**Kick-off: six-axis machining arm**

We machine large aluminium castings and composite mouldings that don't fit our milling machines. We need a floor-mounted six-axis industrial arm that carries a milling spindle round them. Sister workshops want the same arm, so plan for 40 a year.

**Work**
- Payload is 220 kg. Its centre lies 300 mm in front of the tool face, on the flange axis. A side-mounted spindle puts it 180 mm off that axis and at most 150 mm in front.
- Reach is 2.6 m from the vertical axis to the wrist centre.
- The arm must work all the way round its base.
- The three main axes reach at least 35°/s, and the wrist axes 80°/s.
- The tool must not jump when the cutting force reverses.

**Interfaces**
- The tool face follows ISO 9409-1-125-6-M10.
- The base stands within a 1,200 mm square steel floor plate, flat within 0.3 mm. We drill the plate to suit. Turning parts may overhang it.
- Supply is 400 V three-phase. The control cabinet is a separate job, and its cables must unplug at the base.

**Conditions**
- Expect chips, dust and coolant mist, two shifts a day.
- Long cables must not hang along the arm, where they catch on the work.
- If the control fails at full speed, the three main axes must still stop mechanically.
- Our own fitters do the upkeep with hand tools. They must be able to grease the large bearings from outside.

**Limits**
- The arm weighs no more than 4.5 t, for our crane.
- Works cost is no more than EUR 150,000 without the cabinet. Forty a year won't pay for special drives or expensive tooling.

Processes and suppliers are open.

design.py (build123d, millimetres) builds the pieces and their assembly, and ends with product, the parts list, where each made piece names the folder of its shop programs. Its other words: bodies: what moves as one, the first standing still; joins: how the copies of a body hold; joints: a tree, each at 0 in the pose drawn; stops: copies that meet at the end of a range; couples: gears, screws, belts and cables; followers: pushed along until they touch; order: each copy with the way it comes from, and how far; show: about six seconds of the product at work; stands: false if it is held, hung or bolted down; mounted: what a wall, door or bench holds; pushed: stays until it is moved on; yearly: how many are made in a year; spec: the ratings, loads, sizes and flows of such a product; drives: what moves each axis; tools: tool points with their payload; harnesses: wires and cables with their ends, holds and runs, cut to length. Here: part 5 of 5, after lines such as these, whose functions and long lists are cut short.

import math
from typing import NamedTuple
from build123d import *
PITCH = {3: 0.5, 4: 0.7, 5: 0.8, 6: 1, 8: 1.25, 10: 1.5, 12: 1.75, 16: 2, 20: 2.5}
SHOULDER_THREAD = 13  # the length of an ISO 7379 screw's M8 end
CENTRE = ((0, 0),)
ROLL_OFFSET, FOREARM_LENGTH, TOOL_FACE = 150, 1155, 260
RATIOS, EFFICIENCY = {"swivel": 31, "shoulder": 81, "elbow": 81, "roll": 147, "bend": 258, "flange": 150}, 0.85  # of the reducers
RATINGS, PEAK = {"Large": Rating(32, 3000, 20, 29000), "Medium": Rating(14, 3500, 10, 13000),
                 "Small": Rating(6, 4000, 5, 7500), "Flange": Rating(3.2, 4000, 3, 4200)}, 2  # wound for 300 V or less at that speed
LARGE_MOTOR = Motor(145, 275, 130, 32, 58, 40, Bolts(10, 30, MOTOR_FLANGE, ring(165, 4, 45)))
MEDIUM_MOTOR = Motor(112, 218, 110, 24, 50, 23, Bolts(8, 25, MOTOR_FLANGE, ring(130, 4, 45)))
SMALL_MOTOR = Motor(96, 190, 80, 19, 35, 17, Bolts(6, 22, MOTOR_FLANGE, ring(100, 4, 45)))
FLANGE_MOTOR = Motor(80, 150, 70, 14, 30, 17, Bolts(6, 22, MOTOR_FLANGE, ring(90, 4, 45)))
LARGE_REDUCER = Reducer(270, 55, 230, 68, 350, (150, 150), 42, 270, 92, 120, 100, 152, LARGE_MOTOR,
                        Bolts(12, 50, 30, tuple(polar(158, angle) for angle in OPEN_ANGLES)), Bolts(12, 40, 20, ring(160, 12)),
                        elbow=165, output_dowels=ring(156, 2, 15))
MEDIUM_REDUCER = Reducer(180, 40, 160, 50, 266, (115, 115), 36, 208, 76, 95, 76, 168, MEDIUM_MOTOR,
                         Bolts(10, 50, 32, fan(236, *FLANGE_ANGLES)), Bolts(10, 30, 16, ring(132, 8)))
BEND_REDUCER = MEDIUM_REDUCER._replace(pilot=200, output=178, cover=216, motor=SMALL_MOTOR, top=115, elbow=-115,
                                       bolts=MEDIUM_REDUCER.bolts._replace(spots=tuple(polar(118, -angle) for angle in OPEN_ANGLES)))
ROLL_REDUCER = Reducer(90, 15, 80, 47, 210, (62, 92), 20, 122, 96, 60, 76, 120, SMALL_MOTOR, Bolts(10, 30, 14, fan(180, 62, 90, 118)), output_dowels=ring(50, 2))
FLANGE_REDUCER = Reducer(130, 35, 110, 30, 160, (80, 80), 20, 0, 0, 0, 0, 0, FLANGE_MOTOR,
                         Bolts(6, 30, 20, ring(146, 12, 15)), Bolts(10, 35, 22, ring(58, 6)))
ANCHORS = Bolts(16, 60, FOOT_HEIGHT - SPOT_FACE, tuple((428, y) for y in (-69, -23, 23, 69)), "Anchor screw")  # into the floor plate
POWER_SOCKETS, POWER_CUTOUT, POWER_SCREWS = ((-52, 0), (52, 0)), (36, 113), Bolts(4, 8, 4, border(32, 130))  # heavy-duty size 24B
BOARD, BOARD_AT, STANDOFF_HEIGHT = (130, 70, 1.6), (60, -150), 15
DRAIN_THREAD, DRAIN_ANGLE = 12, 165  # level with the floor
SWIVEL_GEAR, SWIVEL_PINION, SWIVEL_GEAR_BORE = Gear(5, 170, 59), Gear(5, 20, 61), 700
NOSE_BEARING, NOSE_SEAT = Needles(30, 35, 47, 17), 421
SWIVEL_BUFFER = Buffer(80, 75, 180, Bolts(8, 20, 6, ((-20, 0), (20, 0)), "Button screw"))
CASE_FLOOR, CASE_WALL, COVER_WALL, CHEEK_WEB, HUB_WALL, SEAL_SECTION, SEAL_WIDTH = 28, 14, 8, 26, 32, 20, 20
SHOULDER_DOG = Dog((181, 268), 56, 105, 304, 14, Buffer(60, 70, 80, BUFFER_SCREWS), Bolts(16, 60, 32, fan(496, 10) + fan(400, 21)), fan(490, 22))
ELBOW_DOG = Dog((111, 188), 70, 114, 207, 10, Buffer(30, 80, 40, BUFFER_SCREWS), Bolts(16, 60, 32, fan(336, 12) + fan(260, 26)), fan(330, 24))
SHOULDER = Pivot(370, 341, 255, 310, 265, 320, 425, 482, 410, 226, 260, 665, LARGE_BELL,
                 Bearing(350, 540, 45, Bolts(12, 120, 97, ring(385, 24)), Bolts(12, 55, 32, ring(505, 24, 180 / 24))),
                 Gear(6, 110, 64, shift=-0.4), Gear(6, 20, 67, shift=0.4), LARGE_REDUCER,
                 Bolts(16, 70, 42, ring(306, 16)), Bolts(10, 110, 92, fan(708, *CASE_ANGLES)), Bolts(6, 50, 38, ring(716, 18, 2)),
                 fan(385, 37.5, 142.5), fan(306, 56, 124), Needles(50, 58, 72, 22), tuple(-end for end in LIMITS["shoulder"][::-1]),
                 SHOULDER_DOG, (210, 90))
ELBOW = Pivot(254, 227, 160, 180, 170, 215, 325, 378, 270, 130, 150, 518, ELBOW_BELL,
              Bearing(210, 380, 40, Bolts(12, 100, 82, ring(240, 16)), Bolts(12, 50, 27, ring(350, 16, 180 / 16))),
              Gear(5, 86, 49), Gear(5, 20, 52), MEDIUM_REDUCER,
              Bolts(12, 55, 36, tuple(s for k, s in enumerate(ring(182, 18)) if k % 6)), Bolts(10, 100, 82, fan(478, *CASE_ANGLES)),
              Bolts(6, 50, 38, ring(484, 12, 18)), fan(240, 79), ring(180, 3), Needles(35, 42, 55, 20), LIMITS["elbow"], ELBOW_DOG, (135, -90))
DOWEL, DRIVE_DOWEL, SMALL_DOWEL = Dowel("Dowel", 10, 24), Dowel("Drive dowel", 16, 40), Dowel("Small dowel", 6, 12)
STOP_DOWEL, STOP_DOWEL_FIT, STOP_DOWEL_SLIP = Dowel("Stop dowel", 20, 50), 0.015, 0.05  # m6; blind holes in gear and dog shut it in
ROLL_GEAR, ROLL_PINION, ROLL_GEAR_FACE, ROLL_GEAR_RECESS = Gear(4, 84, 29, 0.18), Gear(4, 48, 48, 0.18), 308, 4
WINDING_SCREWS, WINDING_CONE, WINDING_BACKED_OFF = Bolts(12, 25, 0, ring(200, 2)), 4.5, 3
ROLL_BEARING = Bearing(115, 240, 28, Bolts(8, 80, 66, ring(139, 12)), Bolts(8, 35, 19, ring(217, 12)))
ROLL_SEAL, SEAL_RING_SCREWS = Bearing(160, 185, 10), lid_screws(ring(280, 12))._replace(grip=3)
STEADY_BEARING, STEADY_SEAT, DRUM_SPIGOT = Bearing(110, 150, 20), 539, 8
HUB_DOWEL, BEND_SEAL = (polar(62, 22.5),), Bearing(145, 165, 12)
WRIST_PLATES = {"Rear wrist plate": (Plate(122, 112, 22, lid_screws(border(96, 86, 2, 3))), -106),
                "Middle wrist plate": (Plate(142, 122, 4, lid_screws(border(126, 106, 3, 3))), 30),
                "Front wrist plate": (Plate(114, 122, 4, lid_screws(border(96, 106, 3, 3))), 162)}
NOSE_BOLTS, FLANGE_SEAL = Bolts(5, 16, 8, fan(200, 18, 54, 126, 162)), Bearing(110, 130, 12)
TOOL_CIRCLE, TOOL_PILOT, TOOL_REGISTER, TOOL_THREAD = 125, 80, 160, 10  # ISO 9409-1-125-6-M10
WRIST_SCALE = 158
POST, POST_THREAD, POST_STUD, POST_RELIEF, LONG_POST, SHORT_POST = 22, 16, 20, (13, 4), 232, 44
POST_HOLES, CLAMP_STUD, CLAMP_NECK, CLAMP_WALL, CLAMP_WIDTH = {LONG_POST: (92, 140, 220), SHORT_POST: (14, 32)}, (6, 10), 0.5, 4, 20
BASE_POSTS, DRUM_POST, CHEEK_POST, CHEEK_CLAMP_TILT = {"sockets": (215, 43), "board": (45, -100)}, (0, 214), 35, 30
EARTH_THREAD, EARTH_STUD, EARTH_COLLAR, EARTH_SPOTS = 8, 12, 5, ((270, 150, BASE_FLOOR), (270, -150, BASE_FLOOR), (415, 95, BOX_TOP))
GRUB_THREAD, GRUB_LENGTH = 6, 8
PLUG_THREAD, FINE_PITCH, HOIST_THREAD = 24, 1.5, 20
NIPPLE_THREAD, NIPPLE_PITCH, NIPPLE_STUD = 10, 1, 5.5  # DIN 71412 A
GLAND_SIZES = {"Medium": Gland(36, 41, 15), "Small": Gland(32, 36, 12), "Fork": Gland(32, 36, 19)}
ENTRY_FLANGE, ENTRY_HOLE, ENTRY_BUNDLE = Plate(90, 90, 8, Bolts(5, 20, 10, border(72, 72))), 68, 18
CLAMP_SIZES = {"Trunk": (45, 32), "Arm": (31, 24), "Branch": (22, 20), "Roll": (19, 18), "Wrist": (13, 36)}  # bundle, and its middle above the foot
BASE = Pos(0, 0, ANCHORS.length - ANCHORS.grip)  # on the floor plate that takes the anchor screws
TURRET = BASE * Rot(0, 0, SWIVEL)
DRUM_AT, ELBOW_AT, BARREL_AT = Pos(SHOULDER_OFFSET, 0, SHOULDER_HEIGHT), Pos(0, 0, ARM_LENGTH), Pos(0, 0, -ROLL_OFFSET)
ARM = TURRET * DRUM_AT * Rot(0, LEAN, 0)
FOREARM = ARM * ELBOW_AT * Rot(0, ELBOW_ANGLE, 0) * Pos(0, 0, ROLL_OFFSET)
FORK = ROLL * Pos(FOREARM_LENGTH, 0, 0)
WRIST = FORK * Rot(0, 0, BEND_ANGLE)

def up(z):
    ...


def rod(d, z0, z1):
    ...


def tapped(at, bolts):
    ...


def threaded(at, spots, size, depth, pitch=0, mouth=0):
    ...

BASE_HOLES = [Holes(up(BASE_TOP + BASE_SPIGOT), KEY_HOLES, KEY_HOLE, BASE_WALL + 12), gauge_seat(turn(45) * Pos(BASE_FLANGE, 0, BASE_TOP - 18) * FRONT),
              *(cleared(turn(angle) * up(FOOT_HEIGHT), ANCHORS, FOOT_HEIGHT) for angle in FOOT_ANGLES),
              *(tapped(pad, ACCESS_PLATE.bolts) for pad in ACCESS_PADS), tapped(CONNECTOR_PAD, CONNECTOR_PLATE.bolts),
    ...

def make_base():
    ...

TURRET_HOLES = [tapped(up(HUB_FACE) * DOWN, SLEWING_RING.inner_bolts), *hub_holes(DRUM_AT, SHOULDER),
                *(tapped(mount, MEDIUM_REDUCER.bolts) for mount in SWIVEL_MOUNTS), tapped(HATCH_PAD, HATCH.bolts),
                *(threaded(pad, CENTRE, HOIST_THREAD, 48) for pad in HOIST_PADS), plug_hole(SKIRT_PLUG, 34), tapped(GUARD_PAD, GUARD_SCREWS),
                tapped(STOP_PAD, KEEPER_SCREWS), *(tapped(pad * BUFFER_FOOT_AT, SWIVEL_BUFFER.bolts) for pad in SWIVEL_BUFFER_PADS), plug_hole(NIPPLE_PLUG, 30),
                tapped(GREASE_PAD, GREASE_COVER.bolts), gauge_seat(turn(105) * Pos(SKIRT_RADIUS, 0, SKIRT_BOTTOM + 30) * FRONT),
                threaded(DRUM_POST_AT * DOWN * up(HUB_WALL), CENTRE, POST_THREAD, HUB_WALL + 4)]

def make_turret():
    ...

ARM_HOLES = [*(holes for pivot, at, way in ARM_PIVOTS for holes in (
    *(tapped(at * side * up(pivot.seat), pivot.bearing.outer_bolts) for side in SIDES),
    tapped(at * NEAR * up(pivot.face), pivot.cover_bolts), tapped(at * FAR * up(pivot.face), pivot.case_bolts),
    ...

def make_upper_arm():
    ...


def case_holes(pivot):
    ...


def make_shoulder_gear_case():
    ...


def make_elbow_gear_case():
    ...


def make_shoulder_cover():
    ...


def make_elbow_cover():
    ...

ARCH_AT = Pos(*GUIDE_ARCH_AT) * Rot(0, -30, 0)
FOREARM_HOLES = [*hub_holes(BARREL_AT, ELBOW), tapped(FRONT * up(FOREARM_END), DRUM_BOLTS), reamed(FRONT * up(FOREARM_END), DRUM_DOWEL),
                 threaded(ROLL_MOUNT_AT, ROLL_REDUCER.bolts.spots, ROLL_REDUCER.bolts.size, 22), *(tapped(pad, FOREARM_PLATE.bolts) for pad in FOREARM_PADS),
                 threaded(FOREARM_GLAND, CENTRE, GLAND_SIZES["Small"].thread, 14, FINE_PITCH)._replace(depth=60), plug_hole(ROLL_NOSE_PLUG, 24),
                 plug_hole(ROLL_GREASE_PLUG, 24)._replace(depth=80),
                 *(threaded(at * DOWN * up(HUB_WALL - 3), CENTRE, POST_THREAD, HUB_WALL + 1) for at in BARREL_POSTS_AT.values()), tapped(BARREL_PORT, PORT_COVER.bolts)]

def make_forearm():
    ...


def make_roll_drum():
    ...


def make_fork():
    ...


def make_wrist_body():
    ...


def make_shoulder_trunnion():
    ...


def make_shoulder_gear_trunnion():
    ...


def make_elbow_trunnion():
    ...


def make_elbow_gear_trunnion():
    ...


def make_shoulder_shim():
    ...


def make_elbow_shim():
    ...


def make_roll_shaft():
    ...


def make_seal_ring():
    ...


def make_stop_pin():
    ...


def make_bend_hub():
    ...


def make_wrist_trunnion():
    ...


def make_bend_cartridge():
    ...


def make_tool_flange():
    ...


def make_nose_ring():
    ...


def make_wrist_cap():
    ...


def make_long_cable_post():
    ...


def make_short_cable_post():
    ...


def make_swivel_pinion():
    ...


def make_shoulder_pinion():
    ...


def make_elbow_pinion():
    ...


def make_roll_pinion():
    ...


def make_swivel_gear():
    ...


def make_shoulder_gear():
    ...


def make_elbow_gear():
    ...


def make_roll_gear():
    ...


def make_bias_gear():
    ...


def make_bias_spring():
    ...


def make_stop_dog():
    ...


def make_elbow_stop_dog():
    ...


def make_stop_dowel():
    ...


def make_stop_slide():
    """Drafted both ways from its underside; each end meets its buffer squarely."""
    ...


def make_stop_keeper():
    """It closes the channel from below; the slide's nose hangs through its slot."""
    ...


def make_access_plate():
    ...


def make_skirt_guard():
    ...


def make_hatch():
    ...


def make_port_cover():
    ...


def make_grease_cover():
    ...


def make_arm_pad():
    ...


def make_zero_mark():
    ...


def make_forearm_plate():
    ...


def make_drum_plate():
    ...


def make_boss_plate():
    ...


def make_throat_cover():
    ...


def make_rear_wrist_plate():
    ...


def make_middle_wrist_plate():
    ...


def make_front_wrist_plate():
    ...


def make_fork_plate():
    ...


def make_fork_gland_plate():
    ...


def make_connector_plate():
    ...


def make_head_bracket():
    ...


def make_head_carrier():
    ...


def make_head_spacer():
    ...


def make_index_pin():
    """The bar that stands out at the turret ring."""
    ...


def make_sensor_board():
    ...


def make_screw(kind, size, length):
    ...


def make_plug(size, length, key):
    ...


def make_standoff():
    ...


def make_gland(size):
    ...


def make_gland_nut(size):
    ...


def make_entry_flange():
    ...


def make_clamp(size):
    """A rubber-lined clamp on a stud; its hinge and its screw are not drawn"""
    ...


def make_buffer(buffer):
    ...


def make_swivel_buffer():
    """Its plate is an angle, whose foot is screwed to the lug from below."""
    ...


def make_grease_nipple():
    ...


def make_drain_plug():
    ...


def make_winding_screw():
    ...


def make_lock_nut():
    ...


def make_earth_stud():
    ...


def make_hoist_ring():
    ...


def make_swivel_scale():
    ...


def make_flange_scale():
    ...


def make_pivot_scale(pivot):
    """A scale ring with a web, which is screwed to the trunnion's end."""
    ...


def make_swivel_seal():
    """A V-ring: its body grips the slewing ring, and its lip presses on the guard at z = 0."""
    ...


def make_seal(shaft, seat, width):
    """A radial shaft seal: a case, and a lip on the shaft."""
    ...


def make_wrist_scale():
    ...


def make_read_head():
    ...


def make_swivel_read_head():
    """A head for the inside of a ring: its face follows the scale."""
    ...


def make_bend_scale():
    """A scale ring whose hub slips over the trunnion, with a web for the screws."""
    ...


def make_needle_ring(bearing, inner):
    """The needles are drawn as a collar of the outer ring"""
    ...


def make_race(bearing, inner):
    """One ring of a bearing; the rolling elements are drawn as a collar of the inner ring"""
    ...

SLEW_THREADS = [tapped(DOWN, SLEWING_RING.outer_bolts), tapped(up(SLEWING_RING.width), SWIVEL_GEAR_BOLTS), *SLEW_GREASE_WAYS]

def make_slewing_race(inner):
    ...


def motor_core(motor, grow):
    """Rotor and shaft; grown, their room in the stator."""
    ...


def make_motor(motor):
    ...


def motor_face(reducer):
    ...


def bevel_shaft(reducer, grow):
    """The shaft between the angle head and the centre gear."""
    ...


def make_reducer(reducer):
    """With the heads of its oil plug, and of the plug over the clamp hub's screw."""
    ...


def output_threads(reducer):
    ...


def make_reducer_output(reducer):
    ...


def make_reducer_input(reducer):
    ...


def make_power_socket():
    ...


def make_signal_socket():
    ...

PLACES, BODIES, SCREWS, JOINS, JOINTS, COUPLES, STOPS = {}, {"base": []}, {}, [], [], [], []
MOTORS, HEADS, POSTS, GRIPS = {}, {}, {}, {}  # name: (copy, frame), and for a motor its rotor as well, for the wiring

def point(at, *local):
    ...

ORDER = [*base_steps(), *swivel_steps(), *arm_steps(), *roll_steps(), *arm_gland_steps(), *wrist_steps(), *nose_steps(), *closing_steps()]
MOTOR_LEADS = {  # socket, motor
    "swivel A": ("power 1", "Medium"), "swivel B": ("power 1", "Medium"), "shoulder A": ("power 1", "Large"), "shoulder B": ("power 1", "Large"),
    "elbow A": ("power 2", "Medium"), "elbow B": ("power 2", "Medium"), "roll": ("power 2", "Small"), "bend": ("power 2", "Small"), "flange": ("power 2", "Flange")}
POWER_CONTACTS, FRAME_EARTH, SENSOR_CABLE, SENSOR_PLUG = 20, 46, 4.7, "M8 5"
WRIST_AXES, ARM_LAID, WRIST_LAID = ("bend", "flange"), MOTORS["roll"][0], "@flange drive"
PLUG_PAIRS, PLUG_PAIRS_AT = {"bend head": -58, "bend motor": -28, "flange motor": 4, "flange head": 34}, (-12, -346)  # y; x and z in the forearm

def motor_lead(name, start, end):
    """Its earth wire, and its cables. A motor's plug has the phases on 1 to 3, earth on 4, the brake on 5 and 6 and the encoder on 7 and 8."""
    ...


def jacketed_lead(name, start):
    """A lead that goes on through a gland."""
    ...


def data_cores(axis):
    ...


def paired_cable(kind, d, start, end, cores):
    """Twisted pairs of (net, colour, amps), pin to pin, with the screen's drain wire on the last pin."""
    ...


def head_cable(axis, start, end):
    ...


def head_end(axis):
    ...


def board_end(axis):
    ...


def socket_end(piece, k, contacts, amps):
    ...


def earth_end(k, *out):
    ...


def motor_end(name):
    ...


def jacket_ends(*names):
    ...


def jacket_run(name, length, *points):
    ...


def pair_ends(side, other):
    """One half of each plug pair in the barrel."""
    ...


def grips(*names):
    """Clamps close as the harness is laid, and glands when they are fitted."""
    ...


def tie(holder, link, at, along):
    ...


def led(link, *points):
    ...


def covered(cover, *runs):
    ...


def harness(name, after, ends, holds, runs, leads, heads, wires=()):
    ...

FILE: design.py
def arm_harness():
    elbow, moving, own = ARM * ELBOW_AT, list(HEADS)[1:], [name for name in MOTOR_LEADS if name not in WRIST_AXES]
    ends = {f"power {k + 1}": socket_end("Power socket", k, f"heavy-duty {FRAME_EARTH + 1}", 40) for k in range(len(POWER_SOCKETS))}
    ends |= {"earth 1": earth_end(0, 0, -1, 0), "earth 2": earth_end(1, 0, 1, 0), "plate earth": earth_end(3, 0, 0, -1)} | pair_ends(1, "Wrist")
    ends |= {f"{name} motor": motor_end(name) for name in own} | {f"{axis} input": board_end(axis) for axis in moving} | jacket_ends(*own)
    ends |= {f"{axis} head": head_end(axis) for axis in moving if axis not in WRIST_AXES}
    holds = grips("sockets", "drum", "shoulder", "elbow", "case", "forearm", *(f"{name} gland" for name in own))
    holds["board"] = tie(POSTS["board"][0], BASE, (45, -118, 150), (0, 0, 1))
    runs = [*covered("ties", ["power 1", 230, "sockets"], ["power 2", 230, "sockets"],
                     ["board", 500, *led(BASE, (110, -110, 235), (260, -60, 215), (300, -10, 160)), "sockets"]),
            *([f"{axis} input", length, "board"] for axis, length in zip(moving, (110, 105, 110, 115, 125))),
            ["power 1", 240, *led(BASE, (300, 80, 75)), "earth 1"], ["power 2", 240, *led(BASE, (300, -80, 75)), "earth 2"], ["power 1", 100, "plate earth"],
            *covered("braid", ["sockets", 1240, *led(BASE, (40, -10, 100), (-130, 0, 160), (-165, 50, 300)), *led(TURRET, (-90, 0, 480), (60, 0, 680)), "drum"],
                     ["drum", 790, *led(TURRET, (375, -45, 965), (410, -200, 1000)), *led(ARM, (0, -375, 80), (0, -420, 200)), "shoulder"],
                     ["shoulder", 585, *led(ARM, (0, -358, 400), (0, -300, 600), (0, -242, 760)), "elbow"],
                     ["elbow", 682, *led(elbow, (-22, -320, -120), (-28, -290, -30), (-30, -190, 0), (-30, 0, 0)), "case"],
                     ["elbow", 600, *led(elbow, (20, -325, -115), (22, -285, -20), (22, -170, 0)), *led(FOREARM, (30, -60, -155)), "forearm"],
                     ["forearm", 475, *led(FOREARM, (128, 30, -298), (180, 55, -240), (215, 55, -110), (235, 75, 0)), "roll jacket"]),
            *covered("shrink", *(["forearm", 130, f"{axis} motor pair"] for axis in WRIST_AXES)), *(["forearm", 155, f"{axis} head pair"] for axis in WRIST_AXES),
            ["shoulder", 285, "shoulder head"], ["elbow", 170, "elbow head"],
            jacket_run("roll", 610, *led(FOREARM, (320, 320, 25), (540, 400, 130))),
            ["forearm", 605, *led(FOREARM, (135, -20, -292), (230, 0, -250)), *led(FOREARM * ARCH_AT, (-30, 0, 8), (35, 0, 3)),
             *led(FOREARM, (400, -15, -172), (430, -55, -110), (426, -82, -30)), "roll head"]]
    for letter, side in (("A", -1), ("B", 1)):
        runs += [*covered("braid", ["drum", 790, *led(TURRET, (300, side * 60, 950), (225, side * 135, 915), (150, side * 105, 750), (-50, side * 80, 715)),
                                    f"swivel {letter} jacket"],
                          ["drum", 665, *led(TURRET, (375, 45, 965)), *led(ARM, (-side * 25, 220, 0), (-side * 45, 390, -side * 40)), f"shoulder {letter} jacket"],
                          ["case", 195, f"elbow {letter} jacket"]),
                 jacket_run(f"swivel {letter}", 270, *led(TURRET, (-145, side * 140, 960))), jacket_run(f"shoulder {letter}", 230),
                 jacket_run(f"elbow {letter}", 520, *led(elbow, (-80, 760, side * 32)))]
    bonds = [["PE", f"power {k}.{FRAME_EARTH}", f"earth {k}.1", "6 mm2 green-yellow"] for k in (1, 2)]
    return harness("Arm", ARM_LAID, ends, holds, runs,
                   [jacketed_lead(name, socket) if name in own else motor_lead(name, socket, f"{name} motor pair") for name, (socket, _) in MOTOR_LEADS.items()],
                   [head_cable(axis, f"{axis} input", f"{axis} head{' pair' * (axis in WRIST_AXES)}") for axis in moving],
                   [*bonds, ["PE", f"power 1.{FRAME_EARTH + 1}", "plate earth.1", "6 mm2 green-yellow"]])


def wrist_harness():
    ends = pair_ends(-1, "Arm") | {f"{axis} motor": motor_end(axis) for axis in WRIST_AXES} | {f"{axis} head": head_end(axis) for axis in WRIST_AXES}
    ends |= jacket_ends("bend")
    down_fork = led(FORK, (-264, 0, -40), (-256, 0, -100), (-195, 0, -133), (-128, 0, -137))
    runs = [*covered("braid", *([f"{name} pair", 280 if "motor" in name else 300, "barrel"] for name in PLUG_PAIRS)),
            *covered("braid", ["barrel", 1075, *led(FOREARM, (-105, -8, -25), (0, 0, 0), (300, 0, 0), (560, 0, 0), (760, 0, 0)), "fork gland"],
                     ["fork gland", 108, "bend jacket"],
                     ["fork gland", 390, *down_fork[:3], *led(FORK, (-135, 8, -138), (-98, 35, -162)), "cap"],
                     ["cap", 285, *led(FORK, (10, 95, -192), (70, 55, -212), (55, 5, -218)), "wrist"]),
            jacket_run("bend", 465, *led(FORK, (-292, 222, 75), (-285, 140, 250))),
            ["fork gland", 440, *down_fork, *led(FORK, (-98, -25, -158), (-72, -62, -176)), "bend head"],
            *covered("shrink", ["wrist", 30, "flange motor"]), ["wrist", 312, *led(WRIST, (10, 28, -80), (110, 48, -64), (170, 52, -70)), "flange head"]]
    return harness("Wrist", WRIST_LAID, ends, grips("barrel", "fork gland", "bend gland", "cap", "wrist"), runs,
                   [jacketed_lead("bend", "bend motor pair"), motor_lead("flange", "flange motor pair", "flange motor")],
                   [head_cable(axis, f"{axis} head pair", f"{axis} head") for axis in WRIST_AXES])


def base_harnesses():
    cores = [("+24V", "red", 0.2), ("GND", "blue", 0.2), *(core for axis in HEADS for core in data_cores(axis))]
    return [{"name": "Swivel encoder", "after": ARM_LAID, "ends": {"swivel input": board_end("swivel"), "swivel head": head_end("swivel")},
             "cables": [head_cable("swivel", "swivel input", "swivel head")], "holds": {"post": tie(POSTS["board"][0], BASE, (31, -100, 196), (0, 0, 1))},
             "runs": [["swivel input", 150, "post"], ["post", 260, *led(BASE, (10, -165, 335)), "swivel head"]]},
            {"name": "Signals", "after": ARM_LAID, "runs": [["trunk", 505, *led(BASE, (150, -110, 150), (300, 0, 75)), "signals"]],
             "ends": {"trunk": {"board": "Sensor board-1", "ref": "J7"}, "signals": socket_end("Signal socket", 0, "M23 17", 7)},
             "cables": [paired_cable("cable", 7, "trunk", "signals", cores)]}]


HARNESSES = [arm_harness(), wrist_harness(), *base_harnesses()]


def copies(piece, shape):
    return [place * shape for place in PLACES[piece]]


def screws(piece):
    return copies(piece, make_screw(*SCREWS[piece]))


if __name__ == "__main__":
    assembly = Compound(children=[
        *copies("Base", make_base()),  # Base
        *copies("Stop pin", make_stop_pin()),  # Stop pin
        *copies("Drain plug", make_drain_plug()),  # Drain plug
        *copies("Standoff", make_standoff()),  # Standoff
        *copies("Sensor board", make_sensor_board()),  # Sensor board
        *copies("Long cable post", make_long_cable_post()),  # Long cable post
        *copies("Trunk clamp", make_clamp("Trunk")),  # Trunk clamp
        *copies("Arm clamp", make_clamp("Arm")),  # Arm clamp
        *copies("Branch clamp", make_clamp("Branch")),  # Branch clamp
        *copies("Roll clamp", make_clamp("Roll")),  # Roll clamp
        *copies("Wrist clamp", make_clamp("Wrist")),  # Wrist clamp
        *copies("Earth stud", make_earth_stud()),  # Earth stud
        *copies("Grub screw", make_plug(GRUB_THREAD, GRUB_LENGTH, 3)),  # Grub screw
        *copies("Head spacer", make_head_spacer()),  # Head spacer
        *copies("Read head", make_read_head()),  # Read head
        *copies("Head carrier", make_head_carrier()),  # Head carrier
        *copies("Swivel read head", make_swivel_read_head()),  # Swivel read head
        *copies("Connector plate", make_connector_plate()),  # Connector plate
        *copies("Power socket", make_power_socket()),  # Power socket
        *copies("Signal socket", make_signal_socket()),  # Signal socket
        *copies("Index pin", make_index_pin()),  # Index pin
        *copies("Zero mark", make_zero_mark()),  # Zero mark
        *copies("Slewing ring outer", make_slewing_race(False)),  # Slewing ring outer
        *copies("Slewing ring inner", make_slewing_race(True)),  # Slewing ring inner
        *copies("Dowel", rod(DOWEL.d, 0, DOWEL.length)),  # Dowel
        *copies("Swivel gear", make_swivel_gear()),  # Swivel gear
        *copies("Swivel seal", make_swivel_seal()),  # Swivel seal
        *copies("Grease nipple", make_grease_nipple()),  # Grease nipple
        *copies("Turret", make_turret()),  # Turret
        *copies("Stop slide", make_stop_slide()),  # Stop slide
        *copies("Swivel buffer", make_swivel_buffer()),  # Swivel buffer
        *copies("Stop keeper", make_stop_keeper()),  # Stop keeper
        *copies("Swivel scale", make_swivel_scale()),  # Swivel scale
        *copies("Skirt guard", make_skirt_guard()),  # Skirt guard
        *copies("Nose bearing outer", make_needle_ring(NOSE_BEARING, False)),  # Nose bearing outer
        *copies("Nose bearing inner", make_needle_ring(NOSE_BEARING, True)),  # Nose bearing inner
        *copies("Swivel reducer", make_reducer(MEDIUM_REDUCER)),  # Swivel reducer
        *copies("Swivel reducer output", make_reducer_output(MEDIUM_REDUCER)),  # Swivel reducer output
        *copies("Swivel reducer input", make_reducer_input(MEDIUM_REDUCER)),  # Swivel reducer input
        *copies("Swivel pinion", make_swivel_pinion()),  # Swivel pinion
        *copies("Medium motor", make_motor(MEDIUM_MOTOR)),  # Medium motor
        *copies("Medium rotor", motor_core(MEDIUM_MOTOR, 0)),  # Medium rotor
        *copies("Hoist ring", make_hoist_ring()),  # Hoist ring
        *copies("Screw plug", make_plug(PLUG_THREAD, 12, 12)),  # Screw plug
        *copies("Grease cover", make_grease_cover()),  # Grease cover
        *copies("Upper arm", make_upper_arm()),  # Upper arm
        *copies("Port cover", make_port_cover()),  # Port cover
        *copies("Drive dowel", rod(DRIVE_DOWEL.d, 0, DRIVE_DOWEL.length)),  # Drive dowel
        *copies("Shoulder bearing outer", make_race(SHOULDER.bearing, False)),  # Shoulder bearing outer
        *copies("Shoulder bearing inner", make_race(SHOULDER.bearing, True)),  # Shoulder bearing inner
        *copies("Shoulder seal", make_seal(SHOULDER.collar, SHOULDER.collar + 2 * SEAL_SECTION, SEAL_WIDTH)),  # Shoulder seal
        *copies("Shoulder trunnion", make_shoulder_trunnion()),  # Shoulder trunnion
        *copies("Shoulder shim", make_shoulder_shim()),  # Shoulder shim
        *copies("Shoulder gear trunnion", make_shoulder_gear_trunnion()),  # Shoulder gear trunnion
        *copies("Shoulder gear case", make_shoulder_gear_case()),  # Shoulder gear case
        *copies("Shoulder gear", make_shoulder_gear()),  # Shoulder gear
        *copies("Stop dog", make_stop_dog()),  # Stop dog
        *copies("Stop dowel", make_stop_dowel()),  # Stop dowel
        *copies("Buffer", make_buffer(SHOULDER_DOG.buffer)),  # Buffer
        *copies("Shoulder nose bearing outer", make_needle_ring(SHOULDER.nose_bearing, False)),  # Shoulder nose bearing outer
        *copies("Shoulder nose bearing inner", make_needle_ring(SHOULDER.nose_bearing, True)),  # Shoulder nose bearing inner
        *copies("Shoulder reducer", make_reducer(LARGE_REDUCER)),  # Shoulder reducer
        *copies("Shoulder reducer output", make_reducer_output(LARGE_REDUCER)),  # Shoulder reducer output
        *copies("Shoulder reducer bevel shaft", bevel_shaft(LARGE_REDUCER, 0)),  # Shoulder reducer bevel shaft
        *copies("Shoulder reducer input", make_reducer_input(LARGE_REDUCER)),  # Shoulder reducer input
        *copies("Shoulder pinion", make_shoulder_pinion()),  # Shoulder pinion
        *copies("Large motor", make_motor(LARGE_MOTOR)),  # Large motor
        *copies("Large rotor", motor_core(LARGE_MOTOR, 0)),  # Large rotor
        *copies("Shoulder scale", make_pivot_scale(SHOULDER)),  # Shoulder scale
        *copies("Small dowel", rod(SMALL_DOWEL.d, 0, SMALL_DOWEL.length)),  # Small dowel
        *copies("Head bracket", make_head_bracket()),  # Head bracket
        *copies("Short cable post", make_short_cable_post()),  # Short cable post
        *copies("Forearm", make_forearm()),  # Forearm
        *copies("Elbow bearing outer", make_race(ELBOW.bearing, False)),  # Elbow bearing outer
        *copies("Elbow bearing inner", make_race(ELBOW.bearing, True)),  # Elbow bearing inner
        *copies("Elbow seal", make_seal(ELBOW.collar, ELBOW.collar + 2 * SEAL_SECTION, SEAL_WIDTH)),  # Elbow seal
        *copies("Elbow trunnion", make_elbow_trunnion()),  # Elbow trunnion
        *copies("Elbow shim", make_elbow_shim()),  # Elbow shim
        *copies("Elbow gear trunnion", make_elbow_gear_trunnion()),  # Elbow gear trunnion
        *copies("Elbow gear case", make_elbow_gear_case()),  # Elbow gear case
        *copies("Elbow gear", make_elbow_gear()),  # Elbow gear
        *copies("Elbow stop dog", make_elbow_stop_dog()),  # Elbow stop dog
        *copies("Elbow buffer", make_buffer(ELBOW_DOG.buffer)),  # Elbow buffer
        *copies("Elbow nose bearing outer", make_needle_ring(ELBOW.nose_bearing, False)),  # Elbow nose bearing outer
        *copies("Elbow nose bearing inner", make_needle_ring(ELBOW.nose_bearing, True)),  # Elbow nose bearing inner
        *copies("Elbow reducer", make_reducer(MEDIUM_REDUCER)),  # Elbow reducer
        *copies("Elbow reducer output", make_reducer_output(MEDIUM_REDUCER)),  # Elbow reducer output
        *copies("Elbow reducer input", make_reducer_input(MEDIUM_REDUCER)),  # Elbow reducer input
        *copies("Elbow pinion", make_elbow_pinion()),  # Elbow pinion
        *copies("Elbow scale", make_pivot_scale(ELBOW)),  # Elbow scale
        *copies("Arm pad", make_arm_pad()),  # Arm pad
        *copies("Roll pinion", make_roll_pinion()),  # Roll pinion
        *copies("Roll reducer", make_reducer(ROLL_REDUCER)),  # Roll reducer
        *copies("Roll reducer output", make_reducer_output(ROLL_REDUCER)),  # Roll reducer output
        *copies("Roll reducer input", make_reducer_input(ROLL_REDUCER)),  # Roll reducer input
        *copies("Roll drum", make_roll_drum()),  # Roll drum
        *copies("Roll shaft", make_roll_shaft()),  # Roll shaft
        *copies("Roll bearing outer", make_race(ROLL_BEARING, False)),  # Roll bearing outer
        *copies("Roll bearing inner", make_race(ROLL_BEARING, True)),  # Roll bearing inner
        *copies("Seal ring", make_seal_ring()),  # Seal ring
        *copies("Roll seal", make_seal(*ROLL_SEAL[:3])),  # Roll seal
        *copies("Fork", make_fork()),  # Fork
        *copies("Steady bearing outer", make_race(STEADY_BEARING, False)),  # Steady bearing outer
        *copies("Steady bearing inner", make_race(STEADY_BEARING, True)),  # Steady bearing inner
        *copies("Wrist scale", make_wrist_scale()),  # Wrist scale
        *copies("Roll gear", make_roll_gear()),  # Roll gear
        *copies("Bias spring", make_bias_spring()),  # Bias spring
        *copies("Bias gear", make_bias_gear()),  # Bias gear
        *copies("Winding screw", make_winding_screw()),  # Winding screw
        *copies("Lock nut", make_lock_nut()),  # Lock nut
        *copies("Small motor", make_motor(SMALL_MOTOR)),  # Small motor
        *copies("Small rotor", motor_core(SMALL_MOTOR, 0)),  # Small rotor
        *copies("Bend reducer", make_reducer(BEND_REDUCER)),  # Bend reducer
        *copies("Bend reducer output", make_reducer_output(BEND_REDUCER)),  # Bend reducer output
        *copies("Bend reducer bevel shaft", bevel_shaft(BEND_REDUCER, 0)),  # Bend reducer bevel shaft
        *copies("Bend reducer input", make_reducer_input(BEND_REDUCER)),  # Bend reducer input
        *copies("Bend hub", make_bend_hub()),  # Bend hub
        *copies("Flange reducer", make_reducer(FLANGE_REDUCER)),  # Flange reducer
        *copies("Flange reducer output", make_reducer_output(FLANGE_REDUCER)),  # Flange reducer output
        *copies("Flange reducer input", make_reducer_input(FLANGE_REDUCER)),  # Flange reducer input
        *copies("Flange motor", make_motor(FLANGE_MOTOR)),  # Flange motor
        *copies("Flange rotor", motor_core(FLANGE_MOTOR, 0)),  # Flange rotor
        *copies("Throat cover", make_throat_cover()),  # Throat cover
        *copies("Bend seal", make_seal(*BEND_SEAL[:3])),  # Bend seal
        *copies("Wrist body", make_wrist_body()),  # Wrist body
        *copies("Wrist trunnion", make_wrist_trunnion()),  # Wrist trunnion
        *copies("Bend cartridge", make_bend_cartridge()),  # Bend cartridge
        *copies("Bend scale", make_bend_scale()),  # Bend scale
        *copies("Hatch", make_hatch()),  # Hatch
        *copies("Medium gland", make_gland("Medium")),  # Medium gland
        *copies("Small gland", make_gland("Small")),  # Small gland
        *copies("Fork gland", make_gland("Fork")),  # Fork gland
        *copies("Medium gland nut", make_gland_nut("Medium")),  # Medium gland nut
        *copies("Small gland nut", make_gland_nut("Small")),  # Small gland nut
        *copies("Entry flange", make_entry_flange()),  # Entry flange
        *copies("Fork gland plate", make_fork_gland_plate()),  # Fork gland plate
        *copies("Nose ring", make_nose_ring()),  # Nose ring
        *copies("Flange seal", make_seal(*FLANGE_SEAL[:3])),  # Flange seal
        *copies("Flange read head", make_read_head()),  # Flange read head
        *copies("Tool flange", make_tool_flange()),  # Tool flange
        *copies("Flange scale", make_flange_scale()),  # Flange scale
        *copies("Access plate", make_access_plate()),  # Access plate
        *copies("Shoulder cover", make_shoulder_cover()),  # Shoulder cover
        *copies("Elbow cover", make_elbow_cover()),  # Elbow cover
        *copies("Forearm plate", make_forearm_plate()),  # Forearm plate
        *copies("Drum plate", make_drum_plate()),  # Drum plate
        *copies("Fork plate", make_fork_plate()),  # Fork plate
        *copies("Boss plate", make_boss_plate()),  # Boss plate
        *copies("Wrist cap", make_wrist_cap()),  # Wrist cap
        *copies("Rear wrist plate", make_rear_wrist_plate()),  # Rear wrist plate
        *copies("Middle wrist plate", make_middle_wrist_plate()),  # Middle wrist plate
        *copies("Front wrist plate", make_front_wrist_plate()),  # Front wrist plate
        *screws("Anchor screw M16x60"),  # Anchor screw M16x60
        *screws("Button screw M5x12"),  # Button screw M5x12
        *screws("Button screw M8x20"),  # Button screw M8x20
        *screws("Cap screw M3x6"),  # Cap screw M3x6
        *screws("Cap screw M3x8"),  # Cap screw M3x8
        *screws("Cap screw M4x8"),  # Cap screw M4x8
        *screws("Cap screw M4x22"),  # Cap screw M4x22
        *screws("Cap screw M4x30"),  # Cap screw M4x30
        *screws("Cap screw M5x16"),  # Cap screw M5x16
        *screws("Cap screw M5x20"),  # Cap screw M5x20
        *screws("Cap screw M5x35"),  # Cap screw M5x35
        *screws("Cap screw M6x12"),  # Cap screw M6x12
        *screws("Cap screw M6x20"),  # Cap screw M6x20
        *screws("Cap screw M6x22"),  # Cap screw M6x22
        *screws("Cap screw M6x30"),  # Cap screw M6x30
        *screws("Cap screw M6x50"),  # Cap screw M6x50
        *screws("Cap screw M8x25"),  # Cap screw M8x25
        *screws("Cap screw M8x35"),  # Cap screw M8x35
        *screws("Cap screw M8x80"),  # Cap screw M8x80
        *screws("Cap screw M10x12"),  # Cap screw M10x12
        *screws("Cap screw M10x30"),  # Cap screw M10x30
        *screws("Cap screw M10x35"),  # Cap screw M10x35
        *screws("Cap screw M10x45"),  # Cap screw M10x45
        *screws("Cap screw M10x50"),  # Cap screw M10x50
        *screws("Cap screw M10x100"),  # Cap screw M10x100
        *screws("Cap screw M10x110"),  # Cap screw M10x110
        *screws("Cap screw M12x40"),  # Cap screw M12x40
        *screws("Cap screw M12x50"),  # Cap screw M12x50
        *screws("Cap screw M12x55"),  # Cap screw M12x55
        *screws("Cap screw M12x60"),  # Cap screw M12x60
        *screws("Cap screw M12x65"),  # Cap screw M12x65
        *screws("Cap screw M12x100"),  # Cap screw M12x100
        *screws("Cap screw M12x120"),  # Cap screw M12x120
        *screws("Cap screw M12x160"),  # Cap screw M12x160
        *screws("Cap screw M16x60"),  # Cap screw M16x60
        *screws("Cap screw M16x70"),  # Cap screw M16x70
        *screws("Cap screw M16x80"),  # Cap screw M16x80
        *screws("Shoulder screw M8x29"),  # Shoulder screw M8x29
    ])


PAINT, IRON, ALLOY_STEEL, ALUMINIUM, SHEET = "#4a4c50 paint", "ductile iron", "alloy steel 42CrMo4", "aluminium 6061-T6", "aluminium 5052-H32"
MADE = ((IRON, PAINT, ("Base", "Turret", "Upper arm", "Shoulder gear case", "Elbow gear case", "Forearm", "Roll drum", "Fork", "Wrist body")),
        (IRON, "cast iron", ("Shoulder trunnion", "Shoulder gear trunnion", "Stop slide")),
        ("aluminium A356", PAINT, ("Shoulder cover", "Elbow cover")),
        (ALLOY_STEEL, "steel", ("Elbow trunnion", "Elbow gear trunnion", "Roll shaft", "Bend hub", "Wrist trunnion", "Tool flange", "Stop pin", "Swivel gear",
                                "Shoulder gear", "Elbow gear", "Roll gear", "Bias gear", "Swivel pinion", "Shoulder pinion", "Elbow pinion", "Roll pinion")),
        (ALUMINIUM, PAINT, ("Nose ring", "Wrist cap", "Seal ring")),
        (ALLOY_STEEL, "blackened steel", ("Long cable post", "Short cable post", "Stop dog", "Elbow stop dog", "Bend cartridge")),
        ("structural steel S355", "blackened steel", ("Stop keeper",)),
        ("spring steel", "steel", ("Bias spring",)),
        ("mild steel S235", PAINT, ("Access plate", "Connector plate", "Hatch", "Port cover", "Grease cover", "Arm pad", "Zero mark")),
        ("mild steel S235", "steel", ("Shoulder shim", "Elbow shim")),
        ("mild steel S235", "zinc steel", ("Index pin", "Head bracket", "Head spacer", "Head carrier")),
        ("mild steel S235", "blackened steel", ("Skirt guard",)),
        (SHEET, PAINT, ("Forearm plate", "Drum plate", "Fork plate", "Fork gland plate", "Boss plate", "Throat cover", *WRIST_PLATES)),
        ("FR4", "green plastic", ("Sensor board",)))


def threads_of(*groups):
    return [{"male": False, "d": holes.thread, "pitch": holes.pitch, "from": point(holes.at, *spot, 0), "to": point(holes.at, *spot, -holes.thread_depth)}
            for holes in groups for spot in holes.spots]


def stud(d, pitch, length):
    return [{"male": True, "d": d, "pitch": pitch, "from": [0, 0, 0], "to": [0, 0, -length]}]


def bought(name, grams, finish="steel", material="steel", **more):
    return {"bought": name, "grams": round(grams), "finish": finish, "material": material, **more}

def all_pieces():
    pieces = {name: {"folder": name.lower().replace(" ", "_"), "material": material, "finish": finish} for material, finish, names in MADE for name in names}
    for name in ("Long cable post", "Short cable post"):
        pieces[name]["threads"] = stud(POST_THREAD, PITCH[POST_THREAD], POST_STUD)
    for name, groups in (("Base", BASE_HOLES), ("Turret", TURRET_HOLES), ("Upper arm", ARM_HOLES), ("Forearm", FOREARM_HOLES),
                         ("Elbow gear case", case_holes(ELBOW))):
        pieces[name]["threads"] = threads_of(*(holes for holes in groups if holes.thread == POST_THREAD and len(holes.spots) <= len(BASE_POSTS)))
    for name, (kind, size, length) in SCREWS.items():
        pieces[name] = {"bought": f"{'ISO7380' if kind == 'Button screw' else 'ISO4762'} M{size}x{length}"}
        if kind == "Shoulder screw":
            thread = {"male": True, "d": size, "pitch": PITCH[size], "from": [0, 0, SHOULDER_THREAD - length], "to": [0, 0, -length]}
            pieces[name] = bought(f"shoulder screw ISO 7379, {size + 2} x {length - SHOULDER_THREAD}, M{size}", 24, "blackened steel", threads=[thread])
    for size, (torque, rpm, amps, grams) in RATINGS.items():
        name = f"servo motor 400 V {torque * rpm / 9549:.1f} kW {torque} Nm {rpm} rpm {amps} A with 24 V holding brake and absolute encoder"
        pieces[f"{size} motor"], pieces[f"{size} rotor"] = bought(name, 0.75 * grams, PAINT), bought(name, 0.25 * grams)
    for kind, gearing, reducer, torque, case, output, shafts in (
            ("Swivel", "planetary", MEDIUM_REDUCER, 980, 16000, 11000, 900), ("Shoulder", "cycloidal", LARGE_REDUCER, 2250, 38000, 28000, 750),
            ("Elbow", "cycloidal", MEDIUM_REDUCER, 980, 16000, 11000, 900), ("Roll", "preloaded planetary", ROLL_REDUCER, 750, 8000, 3600, 250),
            ("Bend", "cycloidal", BEND_REDUCER, 1600, 18000, 13000, 500), ("Flange", "cycloidal", FLANGE_REDUCER, 410, 4200, 2000, 160)):
        name = f"{gearing} reducer {RATIOS[kind.lower()]}:1 {torque} Nm with {'right-angle' if reducer.elbow else 'straight'} input, clamp hub and output bearing"
        pieces[f"{kind} reducer"] = bought(name, case, PAINT, threads=threads_of(tapped(motor_face(reducer), reducer.motor.bolts)))
        pieces[f"{kind} reducer output"] = bought(name, output, threads=threads_of(output_threads(reducer)))
        for shaft in ("input", "bevel shaft")[:1 + bool(reducer.elbow)]:
            pieces[f"{kind} reducer {shaft}"] = bought(name, shafts)
    for piece, name, grams in (("Slewing ring", "sealed crossed roller slewing bearing 580 x 790 x 77", 120000),
                               ("Shoulder bearing", "sealed crossed roller bearing RU445, 350 x 540 x 45", 35400),
                               ("Elbow bearing", "sealed crossed roller bearing RU297, 210 x 380 x 40", 21300),
                               ("Roll bearing", "sealed crossed roller bearing RU178, 115 x 240 x 28", 6800),
                               ("Steady bearing", "sealed ball bearing 61922 C4, 110 x 150 x 20", 900)):
        pieces[f"{piece} outer"], pieces[f"{piece} inner"] = bought(name, 0.55 * grams), bought(name, 0.45 * grams)
    for piece, number, (journal, raceway, outer, width), grams in (("Nose bearing", 4906, NOSE_BEARING, (70, 32)),
                                                                   ("Elbow nose bearing", 4907, ELBOW.nose_bearing, (107, 64)),
                                                                   ("Shoulder nose bearing", 4910, SHOULDER.nose_bearing, (163, 115))):
        pieces[f"{piece} outer"] = bought(f"needle roller bearing RNA{number}, {raceway} x {outer} x {width}", grams[0])
        pieces[f"{piece} inner"] = bought(f"needle bearing inner ring IR {journal} x {raceway} x {width} C4", grams[1])
    pieces["Slewing ring outer"]["threads"] = threads_of(*SLEW_THREADS)
    for piece, d, grams in (("Swivel", 564, 2250), ("Shoulder", 366, 1400), ("Elbow", 226, 850), ("Wrist", WRIST_SCALE, 1350), ("Flange", 126, 460)):
        pieces[f"{piece} scale"] = bought(f"inductive absolute encoder scale ring {d}", grams, material="stainless steel")
    pieces["Bend scale"] = bought(f"inductive absolute encoder scale ring {WRIST_SCALE}, screw-on", 1400, material="stainless steel")
    for piece, (width, height, length, _), foot, grams in (("Swivel buffer", SWIVEL_BUFFER, "angle", 1730), ("Buffer", SHOULDER_DOG.buffer, "plate", 530),
                                                           ("Elbow buffer", ELBOW_DOG.buffer, "plate", 190)):
        pieces[piece] = bought(f"polyurethane stop buffer 60 Shore D, {width} x {height} x {length}, on a steel {foot}", grams, "black rubber", "TPU")
    for piece, sizes, grams in (("Shoulder", "410 x 450 x 20", 500), ("Elbow", "270 x 310 x 20", 340), ("Roll", "160 x 185 x 10", 85),
                                ("Bend", "145 x 165 x 12", 75), ("Flange", "110 x 130 x 12", 55)):
        pieces[f"{piece} seal"] = bought(f"radial shaft seal FKM {sizes}", grams, "black rubber", "rubber FKM")
    for size, (thread, _, bundle) in GLAND_SIZES.items():
        pieces[f"{size} gland"] = bought(f"split cable gland M{thread}x1.5 for {bundle} mm", thread, "black plastic", "PA6", threads=stud(thread, FINE_PITCH, 9))
        if f"{size} gland nut" in PLACES:
            pieces[f"{size} gland nut"] = bought(f"gland locknut M{thread}x1.5", 3, "black plastic", "PA6",
                                                 threads=threads_of(threaded(up(5), CENTRE, thread, 5, FINE_PITCH)))
    for size, (bundle, _) in CLAMP_SIZES.items():
        pieces[f"{size} clamp"] = bought(f"hinged cable clamp {bundle} mm, rubber-lined, with M6 stud", 2 * bundle, "zinc steel",
                                         threads=stud(CLAMP_STUD[0], PITCH[CLAMP_STUD[0]], CLAMP_STUD[1]))
    return pieces | {
        **{dowel.name: {"bought": f"ISO2338 {dowel.d}x{dowel.length}"} for dowel in (DOWEL, DRIVE_DOWEL, SMALL_DOWEL)},
        "Grub screw": {"bought": f"ISO4026 M{GRUB_THREAD}x{GRUB_LENGTH}"},
        "Swivel seal": bought("V-ring seal VL-800 NBR", 150, "black rubber", "rubber NBR"),
        "Entry flange": bought(f"split cable entry flange for {ENTRY_BUNDLE} mm", 65, "black plastic", "PA6"),
        STOP_DOWEL.name: bought(f"hardened dowel pin ISO 8734, {STOP_DOWEL.d} x {STOP_DOWEL.length}", 123),
        "Winding screw": bought("cone-point set screw ISO 4027 M12 x 25", 17, "blackened steel",
                                threads=stud(WINDING_SCREWS.size, PITCH[WINDING_SCREWS.size], WINDING_SCREWS.length - WINDING_CONE)),
        "Lock nut": {"bought": f"ISO4035 M{WINDING_SCREWS.size}"},
        "Grease nipple": bought("grease nipple DIN 71412 A M10x1", 7, "zinc steel", threads=stud(NIPPLE_THREAD, NIPPLE_PITCH, NIPPLE_STUD)),
        "Drain plug": bought("drain and breather plug M12x1.5", 18, "nickel", "brass", threads=stud(DRAIN_THREAD, FINE_PITCH, 10)),
        "Earth stud": bought("earth stud M8 with toothed collar and nut", 20, "brass", "brass", threads=stud(EARTH_THREAD, PITCH[EARTH_THREAD], EARTH_STUD)),
        "Screw plug": bought("hexagon socket plug DIN 906 M24x1.5", 35, "blackened steel", threads=stud(PLUG_THREAD, FINE_PITCH, 12)),
        "Hoist ring": bought("swivel hoist ring M20, 2.5 t", 850, PAINT, threads=stud(HOIST_THREAD, PITCH[HOIST_THREAD], 30)),
        "Standoff": bought("hexagon standoff M3 x 15, male and female", 3, "brass", "brass",
                           threads=stud(3, PITCH[3], 6) + threads_of(threaded(up(STANDOFF_HEIGHT), CENTRE, 3, 7))),
        "Read head": bought("inductive absolute encoder read head 5 V 0.1 A, IP67, with M8 socket", 40, "aluminium", "aluminium"),
        "Swivel read head": bought("inductive absolute encoder read head for inside scanning 5 V 0.1 A, IP67, with M8 socket", 40, "aluminium", "aluminium"),
        "Flange read head": bought("inductive absolute encoder read head 5 V 0.1 A, with miniature socket", 40, "aluminium", "aluminium"),
        "Power socket": bought("heavy-duty bulkhead socket 24B, five modules of 4 contacts 830 V 40 A, one of 25 signal contacts, frame with two earth terminals",
                               380, "grey paint", "aluminium"),
        "Signal socket": bought("M23 flange socket 17 contacts 60 V 7 A", 45, "nickel", "brass")}


def drive(axis, gear=None, pinion=None):
    """Rated torque: motors x motor torque x ratio x efficiency; the speed is what the motors' rated speed gives.
    Axes 2 to 5 hold the arm and 220 kg whose centre lies 300 mm off the flange, axis 6 the same 180 mm off its axis; the peak speeds them up."""
    motors = [name for name in MOTOR_LEADS if name.startswith(axis)]
    rating, ratio = RATINGS[MOTOR_LEADS[motors[0]][1]], RATIOS[axis] * (gear.teeth / pinion.teeth if gear else 1)
    rated, (stator, _, rotor) = round(len(motors) * rating.torque * ratio * EFFICIENCY), MOTORS[motors[0]]
    return {"joint": axis, "by": [stator, rotor], "rated": rated, "peak": PEAK * rated, "speed": math.floor(6 * rating.rpm / ratio), "brake": True}


ANCHOR_COPIES = [name for name in BODIES["base"] if name.startswith(ANCHORS.kind)]

product = {
    "name": "Six-axis machining robot, 220 kg at 2.6 m",
    "yearly": 40,
    "pieces": all_pieces(),
    "bodies": BODIES,
    "joins": JOINS,
    "joints": JOINTS,
    "couples": COUPLES,
    "stops": STOPS,
    "followers": [{"joint": "stop slide", "between": ["Stop slide-1", "Stop pin-1"], "pushed": True}],
    "drives": [drive("swivel", SWIVEL_GEAR, SWIVEL_PINION), drive("shoulder", SHOULDER.gear, SHOULDER.pinion), drive("elbow", ELBOW.gear, ELBOW.pinion),
               drive("roll", ROLL_GEAR, ROLL_PINION), drive("bend"), drive("flange")],
    "tools": [{"on": "Tool flange-1", "at": point(WRIST, TOOL_FACE, 0, 0), "payload_kg": 220}],
    "harnesses": HARNESSES,
    "order": ORDER,
    "show": [{"move": {"swivel": 45, "shoulder": 10, "elbow": 15, "roll": -94, "bend": 40, "flange": -100}, "seconds": 1.7},
             {"move": {"shoulder": 24, "elbow": 22, "bend": 19, "flange": -150}, "seconds": 0.7},
             {"move": {"swivel": 0, "shoulder": 36, "elbow": -6, "bend": 35, "flange": 160}, "seconds": 2.2, "steady": True},
             {"move": {"swivel": -30, "shoulder": 2, "elbow": -20, "roll": -20, "bend": -40, "flange": 60}, "seconds": 1.4},
             {"move": {"swivel": 0, "shoulder": 0, "elbow": 0, "roll": 0, "bend": 0, "flange": 0}, "seconds": 0.8}],
    "stands": False,
    "mounted": ["Base-1", *ANCHOR_COPIES],
    "spec": {"grams": 3_700_000, "volts": 400, "mates": [["Tool flange-1", f"PCD {TOOL_CIRCLE}"]]},
}
